Operators of substations, solar fields and pipelines want routine inspections flown without a pilot on site. They need a quadcopter inspection drone that lives in an outdoor dock, takes off on schedule in rain, films in visible light and heat, and lands to recharge. It must sense obstacles on every side. Its bought camera set is fixed: three daylight cameras, a thermal core, a rangefinder and an infrared light. The picture must stay level and steady while the aircraft leans. A technician visits rarely, and must be able to change the battery with bare hands and a damaged rotor blade with a pocket tool.

The maker is a moulder of technical plastics with its own assembly lines. Its largest press takes a part 300 mm each way, and it has no labour for hand fitting.

| Need | Target or limit |
|---|---|
| Volume | 20,000 a year |
| Dock bay, blades open, landing error included | 800 wide, 750 long, 230 mm high |
| Mass ready to fly | 2.2 kg at most |
| Accessory on top | 240 g; two M2.5 threads 28.6 mm apart beside a USB-C socket |
| Hover without accessory | 0.78 h at 190 W |
| Full lift | at least twice the weight with accessory |
| Camera view | straight down to 30° up; 55° to each side; level up to 45° of lean; 100°/s |
| Dock charger | contactless, for a 22.14 V pack; 25.5 V, 12 A; receiver within 12 mm of the landing plate |
| Weather | IP55, -20 to 45 °C |
| Battery change | under a minute, no tools |
| Factory cost without camera set | 900 US dollars |

**Design reasoning**

**What hovering costs**

I start with the hover time, because it sets the rotors, the battery and the mass. 190 W for 0.78 h is 148 Wh. I budget 1,850 g, or 18.1 N. Four 330 mm rotors sweep 0.342 m², so the ideal hover power is 18.1^1.5 / √(2 × 1.225 × 0.342) = 84 W. With propeller and motor together about half efficient that is 170 W, and the electronics take 20 W more.

Larger rotors would need less. With 12 mm between the discs, the 750 mm bay could hold 369 mm rotors and save a tenth of the ideal power, but nothing would be left for landing error. At 330 mm the aircraft is 713 mm wide and 672 mm long over open blades, which leaves 43 and 39 mm on each side.

The hull's front corner is only 154 mm from the nearest motor axis, so the discs pass over it. With level arms and the rotors beside the hull, the same outline would hold only about 310 mm rotors 10 mm clear of the hull, at 6% more ideal power. So the arms climb at 26° and carry the blades more than 80 mm above the hull's corners. The rotor hubs then top out at 201 mm, under the bay's 230.

**Battery**

The dock's 22.14 V means six lithium cells in series. Six 21700 cells of 5 Ah hold about 108 Wh, which is too little, and twelve weigh about 840 g. Six pouch cells of 6.77 Ah hold 150 Wh and weigh 6 × 92 = 552 g. Stacked flat they need 55 x 33 x 128 mm, and this sets the hull's width. The pack slides in from the tail on tapered guides, and two side buttons release it. Ribs over its middle stop it at the tail wall when it is upside down. The charger has its own return blade and switch, so the dock can't power the drives past the pack's key.

**Arms that let radio through**

The load case is 13 N up at each motor. Carbon tubes would be stiffest, but they would screen the antennas that I want inside the arms, far from the hull's electronics. They would also need 160,000 bonded ends a year, which neither the cost aim nor the labour allows. A frame in one piece would be 416 x 375 mm over the motor pods, too big for the press. So the arms are separate mouldings on tongues of the middle body, which is about 180 x 255 mm.

They are of PPS-GF40, which takes up hardly any water and stays stiff in the wet. The worst section of a front arm's shank lies 132 mm from the motor, about 21 mm wide with 2 mm side walls. Taken as an oval tube of 3,060 mm⁴, it sees 13 × 132 × 8.4 / 3,060 = 4.7 MPa, against some 190 at break. Even with weld lines and fatigue the shank's strength is no issue; stiffness is. The pull on the root screws is still to be worked out. The middle body, the battery tray and the blades are PA6-GF30. The covers carry no rotor loads and are PC-ABS.

**Rotors**

Each rotor gives 12.7 N at 6,000 rpm for 0.22 N m. The bought stator and magnets peak at 0.3 N m, so they drive the rotor directly. With accessory and my heavier mass estimate, hover takes 5.3 N a rotor and 0.09 N m, against 0.12 rated. Two 684 bearings sit 12.9 mm apart in a turned aluminium base. Their extra internal play allows for the seat shrinking onto them in frost.

The blades hinge, so that they swing back when struck. I allow 10 g for a blade with its centre 71 mm out, so it pulls up to 0.010 × 0.071 × 628² = 280 N. A screw held only at its foot would take all this in bending, so a stamped bridge ties the two pivot screws together over the blades. The bridge and two screws come off to change a blade.

**Keeping the picture still**

The camera head hangs in a recess under the brow, on pan, roll and tilt joints in that order. Geared servos would bring backlash into the tele picture. I estimate the head at 135 g and its inertia at 6.4e-5 kg m². Reaching 100°/s in 0.1 s takes 1.1 mN m; pan also turns the fork and roll motor, and I allow 5. A small direct drive gives 15 rated and 25 at its peak. The three drives share base, shaft, stator and magnets, which serves the cost aim. Each has two MR95 bearings, and the harness, at most eight 0.6 mm strands, passes through the hollow shafts.

The pan arm, fork and head shells are die-cast in A380, bought outside. Milling them from solid would cost too much at 20,000 a year, so only the fork's tilt seats are milled, in one set-up to keep them in line.

Four hollow silicone balls carry the gimbal. At 2.7 N/mm each under about 240 g it bounces at √(10,800 / 0.24) / 2π = 34 Hz, below the 60 Hz of hover. Softer balls would pass less shake but let the gimbal swing into its recess.

**Air in, water out**

A 40 mm fan draws through a downward grille and filter, and blows along a cast heat sink in the belly. At half its free flow, the 7 W of processor and rectifier warm the air by about 4 K. The receiving coil lies under the same fins, 8.7 mm over the landing plate.

Top cover, belly cover and the liner of the gimbal's recess each squeeze a foamed gasket from 0.77 to 0.5 mm. Under the brow the liner overlaps the roof by 1.5 mm, which just takes the 1.4 mm bead; if the moulds' tolerances need more than the 0.1 mm left, the roof's opening must shrink. A recess that ended 0.2 mm past the roof's opening would leave it 0.05 mm. The arms' leads are potted at the roots, and membranes cover the side vents. Water in an arm runs down to drains near its root. Eight small vision cameras look out from brow, flanks and tail.

**Building and serving it**

Motors, arms, gimbal, tray, covers and pack are built as modules. Side cameras, arms and tray go onto the middle body first, then the motor controller, inertial unit and satellite receiver. The roots are potted and the top closes. The belly cover is plugged in and shut, and the gimbal module comes in from below with its liner. Blades and battery are last. The covers are screwed from below, so the top has no screw heads to leak. Nothing is shimmed: the idler bearing floats on its pin and takes up the tolerance of the head's width.

**Check against the brief**

The cut in weight asked for below isn't in the model that follows yet, and it holds up the release, because it alters moulds.

- Volume: moulds, dies and turned parts suit 20,000 a year.
- Bay: the size fits, 713 x 672 x 201 mm; landing within the 39 mm left is to be tested, and how much of it could be spared.
- Mass: met. The budget is 1,850 g, but my sum of the pieces is nearer 1,925 g, against 2,200 allowed.
- Hover: missed by a little. At 1,850 g the pack lasts 0.79 h with no reserve; at 1,925 g the draw is about 200 W and the time 0.75 h. The moulded and cast pieces other than arms and blades must lose 75 g to bring back 190 W and 0.79 h; a weight list has to show where, and a hover test whether my guess of the rotors' efficiency holds. Larger rotors can make up the rest only if the landing test allows it: for all 75 g they would need at least 330 × (1,925 / 1,850)^1.5 = 350 mm, which with 12 mm between the discs leaves 19 mm at each end.
- Lift: met by the rotor estimate, 50.8 N against 21.2 N with accessory, or 2.4 times.
- Accessory: threads, 28.6 mm apart, and socket met; flight with 240 g to be tested.
- Camera view: with the hull level the travel is met, 112° down, 102° up, 65° to each side and 52° of roll. The clear view to 30° up is missed by the wide camera: by my estimate the brow's edge enters its picture from about 25° up, while the medium and tele cameras see past it. Straight down is held only up to 22° of nose-up lean, and nose-down lean comes off the clear view upward. Cutting the brow back wouldn't clear the wide picture: aimed 30° up, its lens has the front blade tips 119 mm over and 205 mm ahead of it, at half the picture's height. Panned 55° and aimed 30° up, every camera looks through a front rotor's disc. So the flight software must stop the wide camera where the top edge of its picture reaches 30° up, and turn the aircraft to face subjects that high; a flight must show that this picture is clear. Both misses stay open until the buyer says whether that will do; if not, the gimbal or the rotors must move. Whether the whole view must also hold at 45° of lean is a question to the buyer.
- Camera speed and steadiness: to be tested. Undamped, nearly half of a vertical shake at hover speed still passes the balls, the price of keeping the gimbal off its liner; if the tele picture shows it, the balls must be softer and the recess roomier.
- Charging: distance met at 8.7 mm, within the 12; heat at 12 A to be tested.
- IP55 and temperature: to be tested. The recess liner's nearest screws sit 29 mm behind its front edge, where its gasket is squeezed least, so I watch that slit under the brow first.
- Obstacle sensing: to be tested.
- Battery change: no tools, met; the time is to be tested. Blade change needs one small key.
- Cost: not costed; a priced list of the pieces must be set against the 900 dollars before release. Moulded arms, cast links and shared gimbal drives serve it.

One more point is open: I estimate the arms' first modes at 26 to 38 Hz. They lie below hover speed, so every spin-up passes through them and must do so quickly. The gimbal's 34 Hz lies among them, so a sweep through the rotors' speeds must show that the two don't feed each other; otherwise the arms need more depth.

design.py (build123d, millimetres) builds the pieces and their assembly, and ends with product, the parts list, where each made piece names the folder of its shop programs. Its other words: bodies: what moves as one, the first standing still; joins: how the copies of a body hold; joints: a tree, each at 0 in the pose drawn; stops: copies that meet at the end of a range; springs: their two ends; cables: drawn only; order: each copy with the way it comes from, and how far; show: about six seconds of the product at work; limbs: a latch, tab or flap that bends as part of its piece; carries: the load of its use; yearly: how many are made in a year; spec: the ratings, loads, sizes and flows of such a product; drives: what moves each axis; tools: tool points with their payload; balances: it walks, flies, swims or balances. Part 1 of 4:

FILE: design.py
"""Dock inspection quadcopter: four direct-drive rotors on fixed arms, a three-axis camera gimbal and a slide-in battery."""
import math
from functools import cache

from build123d import *


# ---- Hull. The nose points to -y. Outlines are corners (x, y, radius); a symmetric one gives its +x half only.
WALL, DRAFT = 1.4, 1.0
FLANK, HIP, CHEEK_Y, TAIL_Y = 42, 45, -77, 84
SOLE_Z, FLOOR_Z, WAIST_Z, DECK_Z, SEAM_Z, ROOF_Z = 1, 7, 54, 68, 82, 92
BELT_Z, BELT_SLOPE, HIP_BAND = 18, -0.095, 12
BROW_R, TAIL_R = 5.5, 8
PLAN = [(18, -138, 8), (25, -144, 9), (FLANK, -144, 12), (FLANK, TAIL_Y, TAIL_R)]
MOUTH = [(CHEEK_Y, 0, 0), (CHEEK_Y - 0.5, 74, 22), (-160, 92, 0), (-160, 0, 0)]  # (y, z, radius)
BROW_ARCH = [(26, 80, 0), (17, 89.5, 4)]  # between the eyes (x, z, radius)
WELL = [(20, -126.5, 5), (35.5, -111, 8), (35.5, -74, 4), (24, -61, 6)]
TOP_SEAM = [(-260, 96), (-128, 96), (-96, 93.5), (-84.5, SEAM_Z), (260, SEAM_Z)]  # (y, z)
BELT_KNEE_Y, BELT_TAIL_Z = 54, 20
GASKET_GAP, GASKET_T = 0.5, 0.77  # each cover stands on its bosses and squeezes its foam gasket by 35%
CHEEK_NOTCH, BELLY_SEAMS, SEAM_W, SEAM_DEPTH = (38.4, 0.9, 27, 37), (10.5, 6, 56), 1, 0.25  # from x, depth, from z, to z; x, from y, to y
CREASE_Z, CROWN_SLOPE = 88.5, -0.065
# Crown: height over the crease, lean of the surface, x of the eye's inner foot, half width, y of nose, eye and tail
CROWN = [(0, 5, 18, 41.8, -137.8, -143.8, 83.8), (5, 40, 18.5, 39.6, -132.5, -140.5, 82.3), (10, 65, 16, 33.5, -120, -128, 78), (13.5, 88, 4, 21, -103, -105, 64)]
TUNNEL = [(37, 0), (31, FLOOR_Z)]  # between the feet (x, z)
ARCH = [(-50, 0), (40, 0), (28, FLOOR_Z), (-43, FLOOR_Z)]  # between front and rear foot (y, z)
HEEL = [(60, 0), (100, 0), (100, 27), (80, FLOOR_Z), (66, FLOOR_Z)]
CHIN = [(-47, 0), (-68, 21), (-68, 0)]

# ---- Arms. Rows: distance from the motor, front and rear edge, depth under and height over the axis, height of the widest line
FRONT_X, REAR_X, MOTOR_Y = 191.5, 171.5, 170.8
FRONT_Z, REAR_Z = 172, 159
FRONT_SWEEP, REAR_SWEEP, RISE = -35.5, 38, 26
CLIMB = math.tan(math.radians(RISE))
FRONT_DROP, REAR_DROP = 9, 7
FRONT_ARM = [(-202, -31, 15, 10, 24, 0), (-182, -31, 12.5, 12.5, 18, 0), (-167, -29, 11.5, 12, 14, 0), (-158, -18, 11, 11, 12, 0),
             (-149, -12.5, 10.7, 10, 10.3, 0), (-132, -10.4, 10.4, 9.3, 9.3, 0), (-30, -8.8, 8.8, 7.6, 7.4, 0), (-20, -9.4, 9.4, 7.5, 7.3, 0), (-10, -11.2, 11.2, 7.3, 6.8, 0), (0, -11.5, 11.5, 7, 6, 0)]
REAR_ARM = [(-192, -32, 13, 14, 30, 23.6), (-175, -22, 14, 18, 24, 15.4), (-163, -17, 14, 15, 19, 10.3), (-152, -13.5, 12, 13, 15.5, 8.9),
            (-140, -11.5, 11, 12, 13.3, 7.3), (-122, -10.5, 10.5, 11.3, 12, 6.5), (-25, -9.1, 9.1, 9.2, 9.3, 3.8), (-10, -11.2, 11.2, 8.8, 8.7, 3.3), (0, -11.5, 11.5, 8.5, 8, 3)]
STUB_END, STUB_TOP, STUB_KNEE, STUB_SLOPE = -155, -142, -165, 0.36
POD_R, POD_BAND, POD_DEPTH, FRONT_COLLAR, REAR_COLLAR = 16.6, 9.5, 19, 9.5, 4.5
FRONT_FIN, REAR_FIN = (-95, 146, 12), (-72, 141, 8)  # distance from the motor, height of the top, length at the top
FIN_BEVEL = 1.2
POD_SLANT = Plane(Location((0, 0, -POD_BAND), (0, -RISE, 0)))
LAMP_X, LAMP_DEPTH, LAMP_W, LAMP_L, LENS_H = 3, 13.8, 5.4, 16.4, 3
LAMP_PAD = 6.25
DRAIN_D, DRAIN_DROP = 3, 4.5
WEEP_D, STUB_WEEPS, ARM_WEEP, ARM_RING = 1.5, (-159.5, -167.5), -122, 4  # drain holes along a rear arm, and its second seam line
ROOT_SEAL_X, ROOT_SEAL_T = -151, 3
ARM_WALL, COLLAR_WEB = 1.5, 2
FRONT_SHANK_WALL, FRONT_BORE_END = 2, (-9, -6.9, 6.9, 5.4, 4.6, 0)
REAR_BORE = [(-150, -8.9, 8.9, 9.8, 10.4, 7), (-9, -7.3, 7.3, 7.2, 7.2, 3)]
STUB_ROOM = [(-190, -29, 11.5, 12.5, 27.7, 22.6), (-175, -20.3, 12.5, 16.2, 22.5, 15.4), (-163, -15.4, 12.4, 13.1, 17.5, 10.3), (-152, -11.8, 10.3, 10.8, 13.9, 8.9),
             (-142, -7.6, 7.6, 8.3, 11.4, 7.5), (-134, -7, 7, 5.7, 10.6, 7), (-126, -6.9, 6.9, 2.5, 10.3, 6.8), (-106, -6.7, 6.7, 2, 10, 6.4)]
TONGUE_END = -110
FRONT_FLOOR, REAR_FLOOR, FLOOR_DRAFT = -4.5, -5.6, 0.73  # the flat floor of the arms' bores
FRONT_TONGUE = [(40, -85.5, 0), (62, -83.5, 2), (65, -74.4, 2), (40, -54, 0)]
FRONT_LAND = [(-97.2, 86), (-97.2, 78, 10), (-86, 69.8, 30), (-70.5, 62.4), (-70.5, 81)]  # shuts the part of a front arm's root that hangs under the brow (y, z, radius)
BULKHEADS = [(-83.9, 3, SEAM_Z - 0.2), (-59, 2.6, SEAM_Z - 0.2), (39.5, 2, 80)]  # they tie the arms' roots across the hull (y, thickness, top)
FRONT_ROOT_SCREWS, REAR_ROOT_SCREWS = [(-194, -6.5), (-187, 1.5), (-198, 1.5)], [(-141, 0), (-133, 0)]
ROOT_SEAT, TONGUE_FLOOR = 1.2, 5
POD_SCREWS, POD_SEAT, POD_BOSS = [(-3.8, 8.3), (-3.8, -8.3)], -4.2, -2.8

# ---- Openings and fittings of the hull
PILOT, CLEAR, HEAD_ROOM, BOSS, TOWER, SEAT = 1.6, 2.3, 4.3, 4.2, 7, 1.6  # for 2 mm thread-forming screws
COVER_SCREWS = [(16, -130.5, 93), (19, -68, ROOF_Z + 4), (51, 61, 80)]  # (x, y, height of the joint)
BELLY_SCREWS, BELLY_JOINT_Z = [(38.5, -39), (39, 6), (38, 70)], 13.5
LINER_WALL, LINER_SCREWS = 1.2, [(30.6, -97), (27, -75)]  # a driver reaches them past the gimbal
LINER_BEAD = [*WELL[:3], (32.5, -70.7, 4)]  # its gasket passes in front of the holes for the cover screws
ROOF_OPENING = [(16, -124.8, 4), (27.8, -117, 5), (27.8, -79.5, 4)]  # the damper plate passes through it
VENT_Y, VENT_Z, VENT_POSTS = 34, 78, (-16, 0, 16)
VENT_X, VENT_FRAME_T, MESH_T, VENT_WINDOWS = 40.5, 1.3, 0.2, (8, 22.5)
SCOOP = [(41.9, -35, 27, 19, 22.5), (45.5, -45, 43, 12.5, 23.5)]  # floor and mouth: x, from y, to y, from and to height over the belt
SIDE_EYES, SIDE_EYE_D, SIDE_EYE_UP, SIDE_EYE_X = (-20, 40), 10, 6.8, HIP - 0.1
SIDE_EYE_FLANGE, SIDE_EYE_CASE = 0.7, 6.8
BROW_EYE, BROW_EYE_AIM = (31.5, -139.4, 103.3), (0.1, -0.6, 0.8)
TAIL_EYE, TAIL_EYE_AIM, HOOD_HALF = (31.5, 87.2, 11.8), (0, 1, -1), 8.6
EYE_KEY = 4.1
TAIL_POD = [(76, FLOOR_Z + 0.3), (81.3, FLOOR_Z + 0.3), (92, 18), (92.1, 24), (76, 24)]
HOOD = [(77, 8), (84, 2, 2), (89, 2, 2), (91.5, 19)]
GRILLE_Y, GRILLE_HALF, GRILLE_T, GRILLE_END, SLOT_PITCH, SLOT_W = -37, 27, 1.6, -14, 4.6, 2.4
GRILLE_SCREWS = [(23.3, -50.5), (23.3, -22)]
RANGER_AT, RANGER_SIZE, LABEL_AT, LANDING_LIGHT_Y, LIGHT_D = (-17, -2), (18, 8.5), (24, -3), 66, 8
FOOT_X, FOOT_Y, FOOT_PAD = 38.3, (-58, 49.5), (3.4, 17)
FIN_Y, FIN_FOOT, FIN_TOP, FIN_W, FIN_L = 61, 100.5, 132, 7.4, 34
PORT_Y, BEACON_Y, SERVICE_PORT_Z, PORT_HOLE, PORT_WALL = -82, 20, 76.5, (9.6, 3.9), 3.05  # places of ports and beacon
TETHER_X, TETHER_D, TETHER_TRAVEL, NAIL_NOTCH = 8.8, 2, 4, (-8.5, 1)
PAD_Z, PAD_SIZE, PAD_INSERTS = 110, (37, 14), [(14.3, PORT_Y)]  # an accessory screws into two M2.5 inserts beside its port

# ---- Inside the hull
TRAY_Z, TRAY_JOINT_Z, TRAY_SCREWS = 25.6, 48, [(35.6, -30), (35.6, 56)]
ESC_SIZE, ESC_Z, ESC_SCREWS = (68, 74, 1.6), 74, [(30, -33), (30, 33)]
MAIN_SIZE, MAIN_Y, MAIN_Z, MAIN_SCREWS = (64, 74, 1.2), 25, 20.4, [(27.5, -32.5), (27.5, 32.5)]
SINK_Z, SINK_T, SINK_FIN, SINK_SEAT, CHIP_W, CHIP_T = 16.4, 1.6, 4.3, 0.7, 15, 1.4
SINK_PLAN = [(22.5, 3.5, 2), (22.5, -12, 2), (32, -12, 3), (32, 4, 2), (26.6, 7, 2), (26.6, 50, 2), (32, 53, 2), (32, 73, 3), (20, 80.6, 3)]
FIN_ENDS = (76, 76, 76, 67, 72, 52)  # of the heat sink's fins, from the middle outward
DUCT = [(30.6, 52, 0), (30.6, 72.5, 2), (19, 79.8, 2)]  # its wall lets air reach the outlet only along the fins
CHARGER_SIZE, CHARGER_Y, CHARGER_SCREWS, CHARGER_SOCKET_X, RECTIFIER_PAD = (58, 19, 1.2), 72, [(16.1, 0)], 24, (22, 15, 1.6)
BOARD_SCREWS = [(x, MAIN_Y + y) for x, y in MAIN_SCREWS] + [(x, CHARGER_Y + y) for x, y in CHARGER_SCREWS]
RTK_Y, RTK_Z, RTK_SCREWS = 59, 79, [(20, -14), (20, 14)]
IMU_Y, COIL_Y, COIL_D, COIL_T, FERRITE_T = -48, 32.5, 54, 2.4, 1
FAN_Y, FAN_Z, FAN_T, FAN_BORE, FAN_HOLES, INLET_D = -35, 12.2, 10, 37.4, [(16, -16), (16, 16)], 39.6  # mounting of a 40 x 10 fan
SUPPLY_PAD, PHASE_PADS, ESC_LINK, LAMP_SOCKETS = (11.5, -33), (31, 15, 9), (1, 31.5), [(21, -32.5), (21, 32.5)]  # on the motor controller
MAIN_SOCKETS = {"gimbal": (11, -33), "beacon": (1.8, -33), "IMU": (-7, -33), "battery": (-19, -33),
                "left front eye": (28, -23.5), "left brow eye": (28, -15), "motor controller": (27.5, 4.2), "left rear eye": (28, 23.5),
                "right front eye": (-28, -23.5), "right brow eye": (-28, -15), "accessory port": (-28, -4), "RTK": (-28, 6.5), "service port": (-28, 15), "right rear eye": (-28, 23.5)}
# These are on the board's underside, in the open while the belly cover is off
BELLY_SOCKETS, BELLY_SOCKET_Y = {"left tail eye": 17, "landing light": 10, "coil thermistor": 4, "fan": -2, "height sensor": -9, "right tail eye": -17}, -25.5
ANTENNA_SOCKETS = [(29.5, -14.5), (-29.5, -14.5), (29.5, -4), (-29.5, -4), (29.5, 3)]
DECK_HOLES, DECK_LIP = [(19, -50, 14, 8), (36, 8, 7, 14)], 2  # x, y and size: they pass the plugs end-on, and their lips keep water on the deck

# ---- Battery
PACK_W, PACK_H, PACK_Z, PACK_FRONT, PACK_WALL, PACK_DRAFT = 61, 40.4, 47.5, -44.2, 1.1, 0.55
FLANGE_Y, CAP_Y, CAP_END, CAP_W, CAP_H, CAP_DRAFT = 85.25, 86.6, 100, 80, 49, 5
BAY_W, BAY_H, BAY_PLAY, PACK_LEAD_IN = 69.4, 41.8, 0.4, 0.7
PACK_KEY, PACK_KEY_Z = (2.7, 6.4), 12  # a rib on each side, over the middle: upside down the pack stops at the tail wall
PACK_VENT, PACK_VENT_D = (0, 13), 2
CELL, CELL_PAD, PAD_FITTED = (55, 128, 5.5), (12, 30, 2), 1.5
SWELL_PAD, RETAINER_T = (40, 70, 2.8), 1.2  # the stack has room to swell by 8% at the case's narrow end
CELLS_Y = PACK_FRONT + 1.2 + PAD_FITTED
CELLS_END = CELLS_Y + CELL[1]
SEAL_T = 2  # squeezed by a third with the hooks on the tail wall
LATCH_X, LATCH_ARM, LATCH_H, LATCH_TRAVEL, LATCH_HOOK_Y, BUTTON_X, BUTTON_Y = 32.9, 1.6, 12, 2, 82.05, 42.5, 91.9
SPRING_D, SPRING_WIRE, SPRING_FITTED, SPRING_FREE = 6, 0.5, 10.3, 14.5
PLUG_Z, SOCKET_Y = 34, -53.8
BMS_SIZE, BMS_Y, BMS_SCREWS = (54, 33, 1.2), 94.2, [(23, 0)]
BMS_BACK, RETAINER_SEAT, TAP_SOCKET, DATA_SOCKET = BMS_Y - BMS_SIZE[2], 0.8, (-10, -1.5), (1, -1.5)
BMS_LEADS = {"CELLS": (8, 11), "PACK_PLUS": (23, 11), "GND": (-23, -11), "PACK_MINUS": (1.5, -11), "CHARGE_MINUS": (18, -11)}
KEY_X, GAUGE_X, KEYPAD, KEYPAD_RIM = -10, (1, 5, 9, 13), (33, 13), 1.4

# ---- Rotor motor and propeller; z from the pod's top
MOTOR_D, MOTOR_H, BASE_T, MOUNT_CIRCLE, TUBE_D, TUBE_TOP, PILOT_H = 32, 21, 3.6, 19, 12, 16.2, 1.5
STATOR_D, STATOR_H, AIR_GAP = 26, 11, 0.25
STATOR_IRON, COIL_FLARE = (2.2, 1.3), 2.1  # width of a tooth and of the yoke; a coil widens outward with its slot
RING_BORE, RING_FOOT, RING_TOP, BELL_UNDER = 30.2, 4, 19.4, 17.4
BEARING_684, LIP = (4, 9, 4), 0.8
SHAFT_FOOT, CLIP_Z, GROMMET_D, GROMMET_BORE = -3.4, -2.15, 5, 3.6
GROMMET_X, LEAD_POCKET_D, LEAD_POCKET_Z = 10.5, 7, 1.2  # the phase leads turn in this pocket, under a gap between two coils
PIVOT_R, SLEEVE_D, ROOT_D, ROOT_T, WASHER_T, BRIDGE_T = 11, 4, 10, 3.4, 0.5, 2
EDGE, BOND, SHOULDER = 0.3, 0.02, 0.6  # lead-in, glue line, width of a shoulder
PRESS, CUP_PRESS, RING_PRESS, SEAT_PRESS, G5 = 0.03, 0.02, 0.08, 0.01, 0.006  # hubs, flux ring and outer rings are pressed; the ground journals slide in the inner rings
GROOVE_W, GROOVE_DEPTH, BASE_GROOVES = 0.6, 0.5, (0.8, 2.2)
SHAFT_D, CLIP_GROOVE, HUB_D, LIP_BORE, SPACER_BORE, SLEEVE_BORE = 4, (3.2, 0.65), 5.6, 7.6, 7.4, 2.6  # groove for DIN 6799 3.2
SLEEVE_H, HUB_FOOT = ROOT_T + 2 * WASHER_T, TUBE_TOP - LIP + WASHER_T
# Blade: distance from the pivot, leading edge, trailing edge, thickness, pitch angle, height
BLADE = [(2.6, 4.1, -4.1, 3.1, 0, 0), (11, 6.2, -6.6, 3.1, 2, 0), (24, 8, -12.5, 2.9, 19, -0.6), (40, 10.5, -16.5, 2.7, 22, -1.2), (70, 10.5, -15, 2.3, 18, -0.5),
         (105, 9, -11, 1.8, 13, 0), (130, 6.5, -8.5, 1.4, 10.5, -0.8), (145, 1.5, -8, 1.2, 9.5, -3), (154, -5, -8.5, 1, 9, -5.5)]
CAMBER = 0.035
# Rotors: name, front, side, hand (1 turns anticlockwise from above), angle of the hub, fold of its first blade
ROTORS = [("front left", True, 1, -1, 40, -10), ("front right", True, -1, 1, -61, 8), ("rear left", False, 1, 1, -32, 2), ("rear right", False, -1, -1, 35, 0)]
FOLD = (-97, 139)  # of an anticlockwise blade, until it meets the bell

# ---- Gimbal; its three motors share their pieces
PAN_Y, TILT_Y, TILT_Z = -110, -116, 44
PAN_BASE_Z, ROLL_BASE_Y, TILT_BASE_X = 100, -68.2, 35.5  # the pan arm lies 42 over the tilt axis, and the head's corners sweep 40.5
JOINT_D, JOINT_H, JOINT_BASE_T, JOINT_TUBE_D, JOINT_TUBE_TOP = 24, 12, 3, 10.5, 8.3
CUP_D, CUP_BORE, CUP_FOOT, CUP_FLOOR, CUP_FLATS, FLAT_H = 23, 21.8, 3.3, 9.2, 20, 2
BASE_CIRCLE, CUP_CIRCLE, BEARING_MR95 = 16, 14, (5, 9, 3)
BASE_PILOT_H, CUP_PILOT, COUNTERSINK, SUNK_SCREW = 2, (7, 1.2), 3.5, 4  # base and cup are centred in reamed holes of their links
JOINT_GROOVES, CUP_GROOVES, CUP_GROOVE_DEPTH = (1.2,), (4.8,), 0.1
JOINT_STATOR_D, JOINT_STATOR_Z, JOINT_AIR_GAP, YOKE_BORE, YOKE_FOOT = 18, 4.3, 0.2, 20.3, 4.2
JOINT_STATOR_IRON = (1.2, 1)  # width of a tooth and of the yoke
JOINT_SHAFT_ENDS, JOINT_SHAFT_BORE, JOINT_COLLAR_D = (-2.6, 11.6), 3.8, 6.2
JOINT_BEARING_Z = (JOINT_TUBE_TOP - LIP - BEARING_MR95[2], -BASE_PILOT_H)  # 6.5 apart: at 1 g the roll joint's take 14 N of their 168
IDLER_FOOT, IDLER_FLOOR, IDLER_PIN_END, IDLER_NECK, IDLER_FLANGE = 3.6, 7.8, 7.2, 6, (20, 0.8)
LEAD_R, LEAD_HOLE, PLUG_HOLE, PIN_PRESS = 8.5, 2, 3, 0.02  # a base takes a lead sleeve or the ISO 2338 stop pin; a link passes the motor's plug
STOP_PIN_ENDS, STOP_GROOVE_W, STOP_GROOVE_FLOOR = (-2, 6), 2.5, 6.6
TILT_STOPS = (-112, 102)
PAN_STOP, ROLL_STOP, STOP_POST_D, PAN_ARM_HALF = 65, 52, 3.4, 9
DAMPERS, DAMPER_NECK, DAMPER_BORE, DAMPER_D, DAMPER_WALL, PLATE_T = [(18.5, -116.5), (21, -88)], 6.6, 5.2, 9, 0.8, 1.5
BOOT_HOLE, BOOT_FOLD, COUPLER, COUPLER_Y, JOINT_COUPLER = 26.5, (1.6, 3), (18, 6, 2.6), -95.5, (7, 2.6, 1.2)
LINK_T, FORK_X, FORK_POCKET_X, FORK_HOLE_Y, CABLE_HOLE, HARNESS_BORE = 2, 40.3, 37.6, 19, 4.6, 3
# Head, from the tilt axis: y, width, bottom, top, corner radius
HEAD_FRONT = [(0, 57, -29, 30, 12), (-13, 54, -28.4, 29.5, 10.5), (-24, 46, -27, 28.3, 9.5)]
HEAD_REAR = [(0, 57, -29, 30, 12), (13, 54, -28, 28.3, 13), (20, 49, -23.5, 23.5, 12), (25, 40, -17, 17, 9)]
HEAD_WALL, FACE_WALL, GLASS_SEAT, GLASS_T = 1.3, 2.8, 1.5, 0.7
WINDOWS = {"wide": (-13, 18.8, 15, 15, 7.5, 0), "medium": (10.3, 18.8, 18, 13.5, 2, 0.14), "tele": (-8, -1, 18, 17.5, 2, 0.14), "thermal": (13.8, -1, 13, 13, 6.5, 0)}  # x, z, width, height, radius, lean
CHIN_WINDOWS = {"range": (-7.5, 0, 23.5, 8.5, 2.5, 0), "infrared": (13, 0, 12.5, 8.5, 2.5, 0)}
CHIN_Y, CHIN_Z, CHIN_LEAN = -20.6, -19.5, 24
FACE_RIDGE = (-2.2, 18.8, 1.8, 14, 0.7, 0.14)
HEAD_GAP, HEAD_SEAL_T = 0.64, 1  # the halves bear on the joints' cups and squeeze their seals
HEAD_SCREWS, HEAD_SEAT_Y = [(22.8, 20.6), (22.8, -19.6)], 4
CARRIER_Y, CARRIER_SCREWS, HEAD_BOARD, HEAD_BOARD_Z = 6, [(12, -12.8), (-12, -12.8), (-1.7, 19)], (38, 49, 1), 0.5
INSULATOR_T, PEG_D, PEG_PITCH, MODULE_THREAD = 0.3, 1.5, 7, 3.5  # two pegs and a screw hold each module on the carrier
HEAD_SOCKETS = {"harness": (16.3, 0), "wide": (-11, 22.3), "medium": (9, 22.3), "tele": (-16.3, -1), "thermal": (16.3, 14.5), "range": (-5, -21.3), "infrared": (11, -21.3)}
HEAD_BOARD_Y = CARRIER_Y + PLATE_T + INSULATOR_T
# Modules in the head: width, height, depth of the case; number, diameter and length of the lenses
MODULES = {"wide": (13, 14, 14, 1, 12, 27), "medium": (16.5, 14, 16, 1, 12.5, 27), "tele": (19, 19, 18, 1, 16, 27), "thermal": (14.5, 17, 14, 1, 12, 27),
           "range": (23, 8, 16, 2, 7, 21.5), "infrared": (9, 8, 10, 1, 7, 21.5)}


# ---------------------------------------------------------------- Sketches and features
def both(half):
    """The whole of a symmetric outline."""
    return [*half, *[(-c[0], *c[1:]) for c in reversed(half)]]


def oblong(w, h, r=0.0, x=0.0, y=0.0):
    r = min(r, min(w, h) / 2 - 0.05)
    return [(x + i * w / 2, y + j * h / 2, r) for i, j in ((1, -1), (1, 1), (-1, 1), (-1, -1))]


def pairs(*spots):
    """Each spot and its twin on the other side."""
    return [(s * p[0], *p[1:]) for p in spots for s in (1, -1)]


def circle_of(count, d, start=0.0):
    return [(d / 2 * math.cos(a), d / 2 * math.sin(a)) for a in (math.radians(start + 360 * k / count) for k in range(count))]


def inset(corners, by):
    """The outline moved inward all round."""
    points = [Vector(c[0], c[1]) for c in corners]
    hand = math.copysign(1, sum(a.cross(b).Z for a, b in zip(points, points[1:] + points[:1])))
    moved = []
    for k, (p, c) in enumerate(zip(points, corners)):
        a, b = (p - points[k - 1]).normalized(), (points[(k + 1) % len(points)] - p).normalized()
        q = p + Vector(-a.Y - b.Y, a.X + b.X) * (hand * by / (1 + a.dot(b)))
        r = c[2] if len(c) > 2 else 0
        moved.append((q.X, q.Y, max(r - by * math.copysign(1, hand * a.cross(b).Z), 0.2) if r else 0))
    return moved


def outline(corners, plane=Plane.XY, z=0.0, slope=0.0):
    """A closed line through corners with their radii, z over the plane and rising by slope along its y."""
    points = [plane.from_local_coords((c[0], c[1], z + slope * c[1])) for c in corners]
    bends = []
    for k, (p, c) in enumerate(zip(points, corners)):
        r = c[2] if len(c) > 2 else 0
        a, b = (points[k - 1] - p).normalized(), (points[(k + 1) % len(points)] - p).normalized()
        half = math.radians(a.get_angle(b)) / 2
        bends.append((p + a * (r / math.tan(half)), p + (a + b).normalized() * (r / math.sin(half) - r), p + b * (r / math.tan(half))) if r else (p,))
    edges = []
    for bend, following in zip(bends, bends[1:] + bends[:1]):
        edges += [Edge.make_three_point_arc(*bend)] if len(bend) > 1 else []
        edges.append(Edge.make_line(bend[-1], following[0]))
    return Wire(edges)


def prism(corners, z0, z1, draft=0.0, plane=Plane.XY):
    """An outline extruded from z0 to z1, narrowing on the way by the draft."""
    if not draft:
        return Solid.extrude(Face(outline(corners, plane, z0)), plane.z_dir * (z1 - z0))
    return Solid.make_loft([outline(corners, plane, z0), outline(inset(corners, abs(z1 - z0) * math.tan(math.radians(draft))), plane, z1)], True)


def post(x, y, d, z0, z1, draft=0.0, plane=Plane.XY):
    """A round boss or hole, d across at z0 and narrowing toward z1 by the draft."""
    foot = Plane(plane.from_local_coords((x, y, z0)), plane.x_dir, plane.z_dir * math.copysign(1, z1 - z0))
    if not draft:
        return Solid.make_cylinder(d / 2, abs(z1 - z0), foot)
    return Solid.make_cone(d / 2, d / 2 - abs(z1 - z0) * math.tan(math.radians(draft)), abs(z1 - z0), foot)


def section(profile):
    """The half section (radius, z) of a round piece."""
    return Face(outline(profile, Plane.XZ))


def spun(profile, plane=Plane.XY):
    return Solid.revolve(section(profile), 360, Axis.Z).moved(plane.location)


def twins(*shapes):
    return [t for s in shapes for t in (s, s.mirror(Plane.YZ))]


def cut(shapes):
    add(shapes, mode=Mode.SUBTRACT)


def even(rows, count):
    """Rows at even steps, on curves that pass through the given ones and never overshoot them."""
    steps = [b[0] - a[0] for a, b in zip(rows, rows[1:])]
    rates = [[(v - u) / h for u, v in zip(a, b)] for a, b, h in zip(rows, rows[1:], steps)]
    slopes = [rates[0], *([2 * p * q / (p + q) if p * q > 0 else 0 for p, q in zip(a, b)] for a, b in zip(rates, rates[1:])), rates[-1]]
    for k, h in enumerate(steps):
        if h > sum(steps) / 2:  # the long shank of an arm is straight
            slopes[k] = slopes[k + 1] = rates[k]
    out = []
    for i in range(count):
        s, k = i * sum(steps) / (count - 1), 0
        while k < len(steps) - 1 and s > steps[k]:
            s, k = s - steps[k], k + 1
        t, h = s / steps[k], steps[k]
        out.append([(1 + 2 * t) * (1 - t) ** 2 * a + t * (1 - t) ** 2 * h * p + t * t * (3 - 2 * t) * b + t * t * (t - 1) * h * q for a, b, p, q in zip(rows[k], rows[k + 1], slopes[k], slopes[k + 1])])
    return out


def loop(points):
    return Wire([Edge.make_spline([Vector(p) for p in points], periodic=True, parameters=list(range(len(points) + 1)))])


def limb(rows, drop, fullness=2.4):
    """An arm's smooth body through its rows; its axis climbs to the motor and passes drop under the pod's top."""
    sections = []
    for x, y0, y1, under, over, mid in even(rows, max(round((rows[-1][0] - rows[0][0]) / 7), 10)) if len(rows) > 2 else rows:
        points = []
        for c, s in circle_of(16, 2, 112.5):
            c, s = (v * (abs(c) ** fullness + abs(s) ** fullness) ** (-1 / fullness) for v in (c, s))
            lean, rise = (y1 + y0) / (y1 - y0), (over - under - 2 * mid) / (over + under)
            points.append((x, y1 * (1 - lean) * c / (1 - lean * c), x * CLIMB - drop + mid + (over - mid) * (1 - rise) * s / (1 - rise * s)))
        sections.append(loop(points))
    return Solid.make_loft(sections)


def swollen(rows, by):
    return [(x, y0 - by, y1 + by, under + by, over + by, mid) for x, y0, y1, under, over, mid in rows]


def pod_place(front, side=1):
    """The middle of a pod's top face, with x outward along the arm."""
    x, y, z, sweep = (FRONT_X, -MOTOR_Y, FRONT_Z, FRONT_SWEEP) if front else (REAR_X, MOTOR_Y, REAR_Z, REAR_SWEEP)
    return Location((side * x, y, z), (0, 0, sweep if side > 0 else 180 - sweep))


def slant(drop):
    """In a pod's coordinates: x along the arm's axis, z square to it and up."""
    return Plane(Location((0, 0, -drop), (0, -RISE, 0)))


# ---------------------------------------------------------------- Skin
def belt(y):
    return BELT_Z + BELT_SLOPE * y


def trunk_plan(half, front, tail):
    return both([(half, front, BROW_R), (half, tail, TAIL_R)])


def well(w=0.0):
    """The gimbal's recess, with room for the liner's gasket under its roof."""
    return prism(inset(both(WELL), -w), ROOF_Z + GASKET_GAP + w, -5, -0.6)


@cache
def trunk(w=0.0):
    """The hull from the soles to the waist, w inside its skin."""
    rings = [(trunk_plan(40.5, CHEEK_Y + 6, TAIL_Y - 2), SOLE_Z + w, 0), (trunk_plan(HIP - 0.3, CHEEK_Y + 0.4, TAIL_Y - 0.3), BELT_Z, BELT_SLOPE),
             (trunk_plan(HIP, CHEEK_Y + 0.1, TAIL_Y), BELT_Z + HIP_BAND, BELT_SLOPE), (trunk_plan(FLANK, CHEEK_Y - 0.3, TAIL_Y), WAIST_Z, 0)]
    return Solid.make_loft([outline(inset(plan, w), z=z, slope=slope) for plan, z, slope in rings], True)


def brow_arch(w=0.0):
    return prism(inset(both(BROW_ARCH), -w), 118, 150, plane=Plane.XZ)


@cache
def shoulders(w=0.0):
    """The hull from the waist to the top seam, with the brow."""
    block = prism(inset(both(PLAN), w), 100, WAIST_Z, 0.7 * bool(w)) - prism(inset(MOUTH, -w), -60, 60, plane=Plane.YZ)
    under = [f for f in block.faces() if -0.999 < f.normal_at().Z < -0.001 and abs(f.center().X) < 1 and -135 < f.center().Y < 0]
    return block.solid().fillet(BROW_R - w, [e for f in under for e in f.edges() if e.bounding_box().size.X < FLANK]) - brow_arch(w)


@cache
def crown(w=0.0):
    rings = []
    for high, lean, foot, half, nose, eye, tail in CROWN:
        plan = both([(foot, nose, 8), (foot + 7, eye, 8), (half, eye, half - foot - 12), (half, tail, TAIL_R + high / 3)])
        rings.append(outline(inset(plan, w * math.cos(math.radians(lean))), z=CREASE_Z + high - w * math.sin(math.radians(lean)), slope=CROWN_SLOPE))
    skirt = Solid.make_loft([outline(inset(both(PLAN), w - 0.1), z=CREASE_Z - 18, slope=CROWN_SLOPE), rings[0]], True)
    return Solid.make_loft(rings) + skirt


def past_stub(gap=0.0):
    """All that lies past the seam of a rear arm, which is upright over the top cover's edge."""
    return prism(oblong(300, 200, x=STUB_END + gap + 150), -100, 100, plane=slant(REAR_DROP)) - prism(oblong(200, 300, x=STUB_TOP + gap - 100), -200, 200)


@cache
def stub():
    """The flared root of a rear arm, which belongs to the hull."""
    return (limb(REAR_ARM, REAR_DROP) - past_stub()).moved(pod_place(False))


@cache
def under_seam(lift=0.0):
    """All that lies under the seam of the top cover, which climbs along the rear stubs."""
    knee = SEAM_Z - REAR_Z + lift
    ramp = prism([(STUB_KNEE - 10, knee - 10 * STUB_SLOPE), (0, knee - 10 * STUB_SLOPE), (0, knee - STUB_KNEE * STUB_SLOPE)], -90, 90, plane=Plane.XZ)
    return prism([*[(y, z + lift) for y, z in TOP_SEAM], (260, -90), (-260, -90)], -260, 260, plane=Plane.YZ) + twins(ramp.moved(pod_place(False)))


def under_belt(lift=0.0):
    """All that lies under the seam of the belly cover."""
    line = [(-260, belt(-80)), (-80, belt(-80)), (BELT_KNEE_Y, belt(BELT_KNEE_Y)), (TAIL_Y - TAIL_R - 1, BELT_TAIL_Z), (260, BELT_TAIL_Z)]
    return prism([*[(y, z + lift) for y, z in line], (260, -90), (-260, -90)], -260, 260, plane=Plane.YZ)


@cache
def belly(w=0.0):
    hollows = [prism(inset(both(TUNNEL), -w), -100, 100, plane=Plane.XZ), prism(inset(CHIN, -w), -27.5 - w, 27.5 + w, plane=Plane.YZ), well(w)]
    return trunk(w) - hollows - [prism(inset(side, -w), -60, 60, plane=Plane.YZ) for side in (ARCH, HEEL)]


def pod(w=0.0):
    return spun([(0, 2), (0, w - POD_DEPTH), (POD_R - w, w - POD_DEPTH, POD_DEPTH - POD_BAND - 0.3 - w), (POD_R - w, 2)], Plane.XY.rotated((0, 0, 40)))


def fin_tip(front):
    """The bevel on an arm's fin."""
    (at, top, long), pod_z = (FRONT_FIN, FRONT_Z) if front else (REAR_FIN, REAR_Z)
    return Plane(Location((at - long / 2, 0, top - pod_z), (0, -RISE, 0)) * Pos(FIN_BEVEL, 0, -FIN_BEVEL))


@cache
def arm_skin(front):
    rows, drop, (at, top, long), pod_z, collar = (FRONT_ARM, FRONT_DROP, FRONT_FIN, FRONT_Z, FRONT_COLLAR) if front else (REAR_ARM, REAR_DROP, REAR_FIN, REAR_Z, REAR_COLLAR)
    fin = Solid.make_loft([outline(oblong(long + 9, 4.4, 2.1, at - 1), z=at * CLIMB - drop + 1), outline(oblong(long, 3.2, 1.5, at), z=top - pod_z)], True)
    fin -= prism(oblong(20, 20), 0, 5, plane=fin_tip(front))
    lamp = prism(oblong(LAMP_W + 2.4, LAMP_L + 2.4, 3.7, LAMP_X), -LAMP_DEPTH, -LAMP_DEPTH + 7, -14, POD_SLANT)
    body = limb(rows, drop) + pod() + fin + lamp - prism(oblong(80, 80), -collar, 20)
    if front:
        return body - inside_flank()
    ring = past_stub(ARM_RING) - past_stub(ARM_RING + SEAM_W) - limb(swollen(rows, -SEAM_DEPTH), drop)
    return (body & past_stub(0.1)) - ring


def inside_flank(gap=0.1):
    """In a front pod's coordinates: the hull's side of the flank."""
    return prism(oblong(2 * (FLANK + gap), 600), -100, 300).moved(pod_place(True).inverse())


# ---------------------------------------------------------------- Hull
def trunk_room(grow=0.0):
    """The room under the deck, which holds the battery bay."""
    rings = []
    for half, lean, z, slope in ((HIP - 1.5, 0, 5, 0), (HIP - 1.55, 0.27, BELT_Z + HIP_BAND, BELT_SLOPE), (FLANK - 1, 0.58, WAIST_Z, 0), (FLANK - 1, 0.74, DECK_Z + grow, 0)):
        plan = both([(24.9, -59.2, 6), (37.6, -73.6, 1.5), (half, -71.5, 1.5), (half, TAIL_Y - 1.3, 5.6)])
        rings.append(outline(inset(plan, lean - grow), z=z, slope=slope))
    x = SCOOP[0][0] - 1.3 + grow
    pad = Solid.make_loft([outline(oblong(10, long - 2 * grow, 0, face + 5, -2), z=z, slope=slope) for face, long, z, slope in
                           ((x + 3.4, 76, BELT_Z + 10.5, BELT_SLOPE), (x, 78, BELT_Z + 17.5, BELT_SLOPE), (x - 0.45, 80, DECK_Z + 2, 0))], True)
    return Solid.make_loft(rings, True) - twins(pad)


@cache
def deck_room(w=WALL):
    """The room over the deck and in the brow."""
    tail_wall = prism(oblong(120, 10, y=TAIL_Y - 2 * w + 5), 101, 60, -0.5)
    return shoulders(w - 0.1) - well(w) - prism(oblong(120, 200, y=26.8 - w), DECK_Z + w, 40, -2) - prism(oblong(120, 300), 40, 60 + w) - tail_wall


@cache
def stub_room(grow=0.0):
    return limb(swollen(STUB_ROOM, grow), REAR_DROP).moved(pod_place(False))


def stub_hollow(grow=0.0):
    return stub_room(grow) - prism(oblong(2 * (FLANK + 0.6 - grow), 300), DECK_Z + WALL + 0.3 - grow, 30, -2) - prism(oblong(300, 300), 30, 60 - grow)


def bore_floor(front, lift=0.0):
    """In a pod's coordinates: the flat floor of the arm's bore."""
    return Plane(slant(FRONT_DROP if front else REAR_DROP).location * Location((0, 0, (FRONT_FLOOR if front else REAR_FLOOR) + lift), (0, -FLOOR_DRAFT, 0)))


def over_floor(front, lift=0.0):
    return prism(oblong(600, 200), 0, 100, plane=bore_floor(front, lift))


def rear_bore(grow=0.0):
    return limb(swollen(REAR_BORE, grow), REAR_DROP) & over_floor(False, -grow)


def front_trough(grow=0.0):
    """The cable way in the tongue that a front arm is screwed to."""
    plan = inset([(38.5, -82.3, 0), (58, -81.6, 1), (59, -74.2, 1), (38.5, -57.4, 0)], -grow)
    return prism(plan, SEAM_Z + 1, DECK_Z + WALL + 0.2 - grow, DRAFT) & over_floor(True, TONGUE_FLOOR - grow).moved(pod_place(True))


def side_eye_holes():
    """A round seat for each camera's flange, and a square hole that clocks it."""
    spots, side = [(y, belt(y) + SIDE_EYE_UP) for y in SIDE_EYES], SIDE_EYE_CASE + 0.1
    return twins(*[post(*at, SIDE_EYE_D, SIDE_EYE_X - SIDE_EYE_FLANGE, 47, plane=Plane.YZ) + prism(oblong(side, side, 1, *at), 42.5, 47, plane=Plane.YZ) for at in spots])


def vent_outline(top=SEAM_Z, r=0.0):
    """The notch of a side vent (y, z)."""
    return both([(VENT_Y - SEAM_Z + VENT_Z, VENT_Z, 3), (VENT_Y - SEAM_Z + top, top, r)])


def battery_opening():
    """Its mouth is flared; the notches pass the latches and the pack's ribs."""
    plan, low, top = oblong(PACK_W + 2 * BAY_PLAY, PACK_H + BAY_PLAY, 3, 0, PACK_Z), -LATCH_H / 2 - BAY_PLAY, PACK_KEY_Z + PACK_KEY[1] / 2 + BAY_PLAY
    notches = oblong(BAY_W, top - low, 0.6, 0, PACK_Z + (top + low) / 2)
    return prism(plan, -81, PACK_LEAD_IN - TAIL_Y, plane=Plane.XZ) + prism(plan, PACK_LEAD_IN - TAIL_Y, -86, -35, Plane.XZ) + prism(notches, -81, -86, plane=Plane.XZ)


def deck_holes(grow, low, top):
    return [prism(inset(oblong(wide, long, 3, x, y), -grow), low, top) for x, y, wide, long in pairs(*DECK_HOLES)]


def pack_sag(y):
    """How much the battery's case has narrowed on each side at y."""
    return (FLANGE_Y - y) * math.tan(math.radians(PACK_DRAFT))


def pack_rail(x, way, foot):
    """A rib that guides the battery from above (1) or below (-1)."""
    line = [(y, PACK_Z + way * (PACK_H / 2 - pack_sag(y) + 0.1)) for y in (-41.5, 77)]
    return prism([*line, (79.6, foot), (-43.4, foot)], x - 0.6, x + 0.6, plane=Plane.YZ)


def bulkheads():
    return [prism(oblong(100, thick, y=y), top, 50, -0.6) for y, thick, top in BULKHEADS]

@cache
def make_middle_body(drilled=True):
    front_tongue = prism(FRONT_TONGUE, SEAM_Z + 2, 55) & over_floor(True).moved(pod_place(True))
    rear_tongue = (limb(swollen(REAR_BORE, -0.1), REAR_DROP) & over_floor(False)) - prism(oblong(200, 60, x=TONGUE_END + 100), -90, 20)
    scoop = Solid.make_loft([outline([(y, belt(y) + up, r) for y, up, r in ((y0, z0, 0.5), (y1, z0, 0.5), (y1 - 1, z1, (z1 - z0) * 0.7), (y0 + 1, z1, (z1 - z0) * 0.7))], Plane.YZ, x) for x, y0, y1, z0, z1 in SCOOP], True)
    towers = [post(x, y, TOWER, z, 50 if z < ROOF_Z + WALL else ROOF_Z, -DRAFT) for x, y, z in pairs(*COVER_SCREWS)]
    notch_x, deep, low, top = CHEEK_NOTCH
    notch = prism(oblong(4, top - low, 0, CHEEK_Y + deep - 2, (top + low) / 2), notch_x, HIP, -DRAFT, Plane.YZ)
    deck = DECK_Z + WALL / 2
    with BuildPart() as body:
        add([trunk(), shoulders()])
        add(twins(prism(FRONT_LAND, FLANK - 3, FLANK - 0.04, plane=Plane.YZ) - prism(oblong(2 * FLANK - 2.6, 300), 60, 90, 0.6)))
        add(twins(stub(), front_tongue))
        add(twins(rear_tongue.moved(pod_place(False))))
        add(under_seam() + prism(inset(both(WELL), -2.2), 60, ROOF_Z + 5), mode=Mode.INTERSECT)
        add([prism(oblong(2 * HOOD_HALF, 2 * WALL + 0.4, 0, x, BELT_TAIL_Z), -78, -TAIL_POD[2][0], DRAFT, Plane.XZ) for x, *_ in pairs(TAIL_EYE)])  # lids of the tail cameras' pods
        cut([under_belt(), well()])
        cut(trunk_room())
        for room in (deck_room(), *twins(stub_hollow(), front_trough())):
            cut(room - towers - bulkheads())
        # Vents, scoops, windows, battery opening and cable ways
        cut(twins(prism(vent_outline(SEAM_Z + 2), 39, 47, plane=Plane.YZ), scoop, notch) + side_eye_holes())
        cut([battery_opening(), prism(oblong(*PORT_HOLE, 1.8, 0, SERVICE_PORT_Z), -80, -86, plane=Plane.XZ), post(TETHER_X, SERVICE_PORT_Z, TETHER_D, -80, -86, plane=Plane.XZ)])
        cut(prism(both(ROOF_OPENING), ROOF_Z - 1, ROOF_Z + 3))
        add(deck_holes(1.1, deck, DECK_Z + WALL + DECK_LIP))
        cut(deck_holes(0, DECK_Z - 1, DECK_Z + WALL + DECK_LIP))
        # Ribs with tabs that locate the top cover, battery rails, and screw bosses
        add(twins(*[prism(oblong(3.8, 3.6, 0.5, 39.3, y), deck, VENT_Z - 0.5, DRAFT) for y in VENT_POSTS], pack_rail(18, 1, deck)))
        add(twins(*[prism(oblong(2.6, 3, 0.5, 39, y), VENT_Z - 1, SEAM_Z + 3, DRAFT) for y in VENT_POSTS]))
        upright = [(x, y, ESC_Z) for x, y in pairs(*ESC_SCREWS)] + [(x, RTK_Y + y, RTK_Z) for x, y in pairs(*RTK_SCREWS)]
        add([post(x, y, BOSS, z, deck, -0.6) for x, y, z in upright + [(x, y, TRAY_JOINT_Z) for x, y in pairs(*TRAY_SCREWS)]])
        cut([post(x, y, PILOT, z, z - 5) for x, y, z in upright] + [post(x, y, PILOT, TRAY_JOINT_Z, TRAY_JOINT_Z + 7) for x, y in pairs(*TRAY_SCREWS)])
        add([post(x, y, BOSS, ROOF_Z + 5.5, ROOF_Z, -DRAFT) for x, y in pairs(*LINER_SCREWS)])  # the liner bears on them
        cut([post(x, y, PILOT, ROOF_Z - 1, ROOF_Z + 6) for x, y in pairs(*LINER_SCREWS)])
        cut([post(x, y, HEAD_ROOM, z - SEAT, 58, -0.6) for x, y, z in pairs(*COVER_SCREWS)])
        cut([post(x, y, CLEAR, z - 3, z + 1) for x, y, z in pairs(*COVER_SCREWS)])
        if drilled:  # the arms' pilot holes and the drains lie askew to every pull
            cut([post(0, 0, PILOT, 0, -9, plane=Plane(place)) for place in root_screws()] + [post(0, 0, WEEP_D, 0, -14, plane=Plane(place)) for place in stub_weeps()])
    return body.part


def stub_weeps():
    return [pod_place(False, side) * slant(REAR_DROP).location * Location((x, 0, -16), (180, 0, 0)) for side in (1, -1) for x in STUB_WEEPS]


def root_dam():
    """Across a rear stub: the top cover's bulkhead, and under it the sealant."""
    return prism(oblong(ROOT_SEAL_T, 34, 0, ROOT_SEAL_X), -60, -100, 0.6).moved(pod_place(False))


@cache
def make_root_sealant(front, side):
    """Pots an arm's leads where they enter the hull, level with the seam."""
    with BuildPart() as plug:
        add((front_trough() - bulkheads()) & prism(oblong(ROOT_SEAL_T, 300, 0, FLANK), 60, SEAM_Z) if front else stub_room() & root_dam() & under_seam())
        if side < 0:
            mirror(about=Plane.YZ, mode=Mode.REPLACE)
    return plug.part


def root_screws():
    """The screws that hold the arms on their tongues."""
    return [pod_place(front, side) * bore_floor(front).location * Location((x, y * side, -ROOT_SEAT), (180, 0, 0))
            for _, front, side, *_ in ROTORS for x, y in (FRONT_ROOT_SCREWS if front else REAR_ROOT_SCREWS)]


def liner_form(w=0.0):
    return prism(inset(both(WELL), w + 0.15), ROOF_Z - w, -5, -0.6)


@cache
def make_bay_liner():
    """The dark shell that lines the gimbal's recess and carries its dampers; it comes out with the gimbal."""
    with BuildPart() as liner:
        add(liner_form() - liner_form(LINER_WALL))
        cut([prism(inset(MOUTH, -0.8), -60, 60, plane=Plane.YZ), under_belt(0.2), brow_arch(0.8)])
        stop = Vector(-PAN_ARM_HALF - STOP_POST_D / 2, 23).rotate(Axis.Z, PAN_STOP)  # the pan arm's sides meet these posts
        add(twins(post(stop.X, PAN_Y + stop.Y, STOP_POST_D - 0.04, PAN_BASE_Z - JOINT_H - LINK_T + 0.4, ROOF_Z - LINER_WALL / 2, -0.6)))
        with Locations((0, 0, ROOF_Z)):
            for d, places in ((BOOT_HOLE, [(0, PAN_Y)]), (DAMPER_NECK, pairs(*DAMPERS)), (CLEAR, pairs(*LINER_SCREWS)), (HEAD_ROOM, pairs(COVER_SCREWS[1][:2]))):
                with Locations(*places):
                    Hole(d / 2, LINER_WALL + 0.1)
    return liner.part


@cache
def make_liner_gasket():
    """Shuts the liner against the roof, round the opening and the liner's screws; drawn squeezed."""
    with BuildPart() as gasket:
        add(prism(inset(both(LINER_BEAD), 0.2), ROOF_Z, ROOF_Z + GASKET_GAP) - prism(inset(both(LINER_BEAD), 0.2 + WALL), ROOF_Z - 1, ROOF_Z + 2))
    return gasket.part


def on_crown(y):
    """A place on the flat top of the cover."""
    return Plane((0, y, CREASE_Z + CROWN[-1][0] + CROWN_SLOPE * y), (1, 0, 0), (0, -CROWN_SLOPE, 1))


def eye_planes(at, aim):
    return [Plane(p, Vector(a).cross(Vector(1, 0, 0)), a) for p, a in zip(pairs(at), pairs(aim))]


def eye_seats(at, aim, grow=0.0):
    """Funnels for the fisheye cameras, wide enough to leave the mould straight; a notch in each clocks its camera."""
    funnels = [spun([(0, -3.4), (2.25 + grow, -3.4), (6.3 + grow, 0), (6.3 + grow, 0.6), (0, 0.6)], plane) for plane in eye_planes(at, aim)]
    return [funnel + spun([(0, -2), (0.3 + grow, -2), (2.1 + grow, -0.5), (2.1 + grow, 0.3), (0, 0.3)], Plane(plane.location * Pos(-EYE_KEY, 0))) for funnel, plane in zip(funnels, eye_planes(at, aim))]


def plinth(w=0.0):
    return prism(inset(oblong(FIN_W + 1.6, FIN_L + 1.6, 4.3, 0, FIN_Y), w), FIN_FOOT - w, 88, -10)


def accessory_pad(w=0.0):
    return prism(inset(oblong(*PAD_SIZE, 4, 0, PORT_Y), w), PAD_Z - w, 103, -20)


@cache
def top_shell():
    """The top cover's wall, down to the underside of its gasket."""
    bosses = [post(x, y, BOSS, z, 115, -0.6) for x, y, z in pairs(*COVER_SCREWS)]
    with BuildPart() as shell:
        add([crown(), plinth(), accessory_pad()])
        add(twins(stub()))
        cut(under_seam(GASKET_GAP - GASKET_T))
        for room in (crown(WALL), plinth(WALL), accessory_pad(WALL), *twins(stub_room() - root_dam())):
            cut(room - bosses)
    return shell.part


@cache
def make_top_gasket():
    with BuildPart() as gasket:
        add(top_shell() & under_seam(GASKET_GAP))
        cut([post(x, y, BOSS + 0.2, z - 1, z + 8) for x, y, z in pairs(*COVER_SCREWS)])
    return gasket.part


@cache
def make_top_cover():
    with BuildPart() as cover:
        add(top_shell())
        cut(under_seam(GASKET_GAP))
        add([post(x, y, BOSS, z, z + 5, -0.6) for x, y, z in pairs(*COVER_SCREWS)])
        cut([post(x, y, PILOT, z, z + 7) for x, y, z in pairs(*COVER_SCREWS)])
        add(prism(oblong(FIN_W - 2.5, FIN_L - 2.5, 2.3, 0, FIN_Y), FIN_FOOT - 0.5, FIN_FOOT + 3, 1.5))  # spigot of the fin
        cut(prism(oblong(2.4, 20, 0.5, 0, FIN_Y), FIN_FOOT - 2, FIN_FOOT + 4, DRAFT))
        add([prism(oblong(20, 7, 1.5, 3.5, PORT_Y), PAD_Z - PORT_WALL, PAD_Z - 1, -DRAFT), *[post(x, y, 6.6, PAD_Z - 6.2, PAD_Z - 1, -DRAFT) for x, y in pairs(*PAD_INSERTS)]])
        cut([post(x, y, 3.5, PAD_Z, PAD_Z - 5) for x, y in pairs(*PAD_INSERTS)])
        cut(eye_seats(BROW_EYE, BROW_EYE_AIM))
        cut([prism(oblong(*PORT_HOLE, 1.8, 0, PORT_Y), 100, 115), post(TETHER_X, PORT_Y, TETHER_D, 100, 115), post(0, BEACON_Y, LIGHT_D + 0.3, 95, 110)])
    return cover.part


def tail_pods(w=0.0):
    """The housings of the two rear fisheye cameras."""
    sides = prism(oblong(2 * (HOOD_HALF - w), 60, 0, TAIL_EYE[0], 85), BELT_TAIL_Z + 3, 0, DRAFT)
    return twins(prism(inset(TAIL_POD, w), 0, 50, plane=Plane.YZ) & sides)


def slots(spans):
    """Grille slots (place in the row, from y, to y), on both sides of the middle."""
    return [prism(oblong(SLOT_W, y1 - y0, 0.8, x, (y0 + y1) / 2), 3, 16, DRAFT) for k, y0, y1 in spans for x in {k * SLOT_PITCH, -k * SLOT_PITCH}]


def inlet(w=0.0, foot=5.0):
    """The chamber between grille and fan, w into its wall; the fan can draw only through it."""
    top = FAN_Z - WALL + w
    ways = [prism(inset(oblong(wide, long, 2, 0, y), -w), top, foot, -DRAFT) for wide, long, y in ((25, 41, GRILLE_Y - 1), (49, 17.4, GRILLE_Y))]
    return post(0, FAN_Y, INLET_D + 2 * w, top, foot, -DRAFT) + ways


@cache
def belly_shell():
    """The belly cover's wall, up to the top of its gasket."""
    towers = [post(x, y, TOWER, BELLY_JOINT_Z, 0, -DRAFT) + prism(oblong(6, 4, 0, x + math.copysign(4, x), y), BELLY_JOINT_Z, 0, -DRAFT) for x, y in pairs(*BELLY_SCREWS)]
    with BuildPart() as shell:
        add([belly(), *tail_pods()])
        for x in (TAIL_EYE[0] - HOOD_HALF + 1.3, TAIL_EYE[0] + HOOD_HALF - 1.3):
            add(twins(prism(HOOD, 0, 50, plane=Plane.YZ) & prism(oblong(2.1, 60, 0, x, 85), BELT_TAIL_Z, 0, 0.8)))
        add(under_belt(GASKET_T - GASKET_GAP), mode=Mode.INTERSECT)
        cut(belly(WALL) - towers)
        cut(tail_pods(WALL))
    return shell.part


@cache
def make_belly_gasket():
    with BuildPart() as gasket:
        add(belly_shell())
        cut(under_belt(-GASKET_GAP))
    return gasket.part


@cache
def make_belly_cover():
    floor, (seam_x, seam_from, seam_to) = FLOOR_Z + WALL / 2, BELLY_SEAMS
    duct = prism(inset(both(DUCT), -WALL), SINK_Z - 0.2, 5, -0.6) - prism(both(DUCT), SINK_Z, 5, 0.6) - prism(oblong(80, 6, y=DUCT[0][1]), SINK_Z, 5, 0.6)
    with BuildPart() as cover:
        add(belly_shell())
        add(under_belt(-GASKET_GAP), mode=Mode.INTERSECT)
        add(duct & belly(WALL / 2))
        cut(eye_seats(TAIL_EYE, TAIL_EYE_AIM))
        cut(twins(prism(oblong(SEAM_W, seam_to - seam_from, 0.4, seam_x, (seam_from + seam_to) / 2), FLOOR_Z - 1, FLOOR_Z + SEAM_DEPTH)))
        # Air inlet, outlet slots, sensor window, landing light and label recess
        add(inlet(WALL) & belly(WALL / 2))
        cut(inlet())
        cut(post(0, FAN_Y, FAN_BORE, FLOOR_Z, FAN_Z + 1))
        cut(slots([(0, 73, 78.5), (1, 72.5, 78.5), (2, 63, 78.5), (3, 63, 78.5), (4, 63, 76.5), (5, 63, 74), (6, 63, 71)]))
        cut([prism(oblong(*RANGER_SIZE, 4.2, *RANGER_AT), 6, 10), post(0, LANDING_LIGHT_Y, LIGHT_D + 0.3, 6, 10), prism(oblong(22, 9, 1, *LABEL_AT), 6, FLOOR_Z + 0.3)])
        spots = [(x, y, BOSS, PILOT) for x, y in pairs(*GRILLE_SCREWS)] + [(x, FAN_Y + y, 5.4, 2) for x, y in pairs(*FAN_HOLES)]
        add([post(x, y, boss, FAN_Z, floor, -DRAFT) for x, y, boss, _ in spots])
        cut([post(x, y, pilot, 6, FAN_Z + 1) for x, y, _, pilot in spots])
        cut([post(x, y, HEAD_ROOM, BELLY_JOINT_Z - SEAT, 0, -0.6) for x, y in pairs(*BELLY_SCREWS)])
        cut([post(x, y, CLEAR, 8, BELLY_JOINT_Z + 1) for x, y in pairs(*BELLY_SCREWS)])
    return cover.part


def grille_line(lift=0.0):
    """The belly's underside where the grille lies on it (y, z), from the chin back."""
    knee = CHIN[0][0] - FLOOR_Z
    return [(knee - 6.2, FLOOR_Z + 6.2 + lift * math.sqrt(2)), (knee + lift * (math.sqrt(2) - 1), FLOOR_Z + lift), (GRILLE_END, FLOOR_Z + lift)]


@cache
def make_grille():
    with BuildPart() as grille:
        add(prism([*grille_line(), *reversed(grille_line(-GRILLE_T))], -GRILLE_HALF, GRILLE_HALF, plane=Plane.YZ))
        cut(slots([(k, -58, -18) for k in range(4)] + [(k, -45.5, -28.5) for k in (4, 5)]))
        cut([post(x, y, CLEAR, 3, 9) for x, y in pairs(*GRILLE_SCREWS)])
        cut([post(x, y, HEAD_ROOM, 3, FLOOR_Z - 1) for x, y in pairs(*GRILLE_SCREWS)])
    return grille.part


@cache
def make_top_fin():
    plan = oblong(FIN_W, FIN_L, 3.6)
    with BuildPart() as fin:
        add(prism(plan, 0, FIN_TOP - FIN_FOOT, 1.5))
        fillet(fin.edges().group_by(Axis.Z)[-1], 1.5)
        cut(prism(inset(plan, 1.2), 0, FIN_TOP - FIN_FOOT - 1.4, 1.5))
    return fin.part


@cache
def make_battery_tray():
    top, mid = TRAY_Z + WALL, TRAY_Z + WALL / 2
    with BuildPart() as tray:
        with BuildSketch(Plane.XY.offset(TRAY_Z)):
            with Locations((0, 17.6)):
                RectangleRounded(67, 127, 2.5)
            with Locations((0, -50)):
                RectangleRounded(40, 15, 2)
            for x, y in pairs(*BELLY_SCREWS):
                with Locations((x - math.copysign(3, x), y)):
                    SlotOverall(11.6, 5.6)
            with Locations(*pairs(*TRAY_SCREWS)):
                Circle(4.3)
        extrude(amount=WALL)
        # Side guides and floor rails follow the taper of the battery's case, and flare toward the opening
        guide = [(PACK_W / 2 - pack_sag(y) + gap, y) for y, gap in ((-42, 0.1), (-42, 1.7), (76.5, 1.7), (78.5, 2.8), (79.6, 2.8), (79.6, 1.6), (77, 0.1))]
        add(twins(prism(guide, mid, top + 10, 0.6), pack_rail(18, -1, mid)))
        add([post(x, y, TOWER + 0.2, TRAY_JOINT_Z, mid, -0.6) for x, y in pairs(*TRAY_SCREWS)])
        add([prism(oblong(2.4, 4, 0, x - math.copysign(3.8, x), y), mid, top + 9.5, DRAFT) for x, y in pairs(*TRAY_SCREWS)])
        cut([post(x, y, HEAD_ROOM + 0.2, TRAY_JOINT_Z - SEAT, 20, -0.6) for x, y in pairs(*TRAY_SCREWS)])
        cut([post(x, y, CLEAR, 40, 50) for x, y in pairs(*TRAY_SCREWS)])
        hanging = [(x, y, BELLY_JOINT_Z) for x, y in pairs(*BELLY_SCREWS)] + [(x, y, MAIN_Z + MAIN_SIZE[2]) for x, y in pairs(*BOARD_SCREWS)]
        add([post(x, y, BOSS, z, mid, -0.6) for x, y, z in hanging + pairs((16, SOCKET_Y, PLUG_Z - 1))])
        cut([post(x, y, PILOT, z, min(z + 7, top - 0.8)) for x, y, z in hanging] + [post(x, y, PILOT, PLUG_Z, top + 0.5) for x, y in pairs((16, SOCKET_Y))])
        cut([prism(oblong(26, 30, 4, 0, y), TRAY_Z - 1, top + 1) for y in (-24, 64)])  # cooling air for the battery
    return tray.part


@cache
def make_foot_pad():
    with BuildPart() as pad:
        with BuildSketch():
            RectangleRounded(*FOOT_PAD, 1)
        extrude(amount=SOLE_Z)
    return pad.part


@cache
def make_inlet_filter():
    return disc(INLET_D + 0.4, 5)


@cache
def make_vent_frame():
    """Carries the top cover's gasket across a side vent."""
    with BuildPart() as frame:
        with BuildSketch():
            add(Face(outline(vent_outline(r=0.2))))
            with Locations(*pairs(*[(y, (VENT_Z + SEAM_Z) / 2) for y in VENT_WINDOWS])):
                RectangleRounded(12, SEAM_Z - VENT_Z - 2.2, 0.5, mode=Mode.SUBTRACT)
        extrude(amount=VENT_FRAME_T)
    return frame.part


@cache
def make_vent_filter():
    with BuildPart() as mesh:
        extrude(Face(outline(inset(vent_outline(r=0.8), 0.1))), MESH_T, dir=(0, 0, 1))
    return mesh.part


@cache
def make_outlet_filter():
    with BuildPart() as mat:
        with BuildSketch():
            add(Face(outline(inset(both([(DUCT[0][0], LANDING_LIGHT_Y - 4.6, 2), *DUCT[1:]]), 0.4))))
            with Locations((0, LANDING_LIGHT_Y - 4)):
                SlotOverall(19, 11, rotation=90, mode=Mode.SUBTRACT)
        extrude(amount=2)
    return mat.part
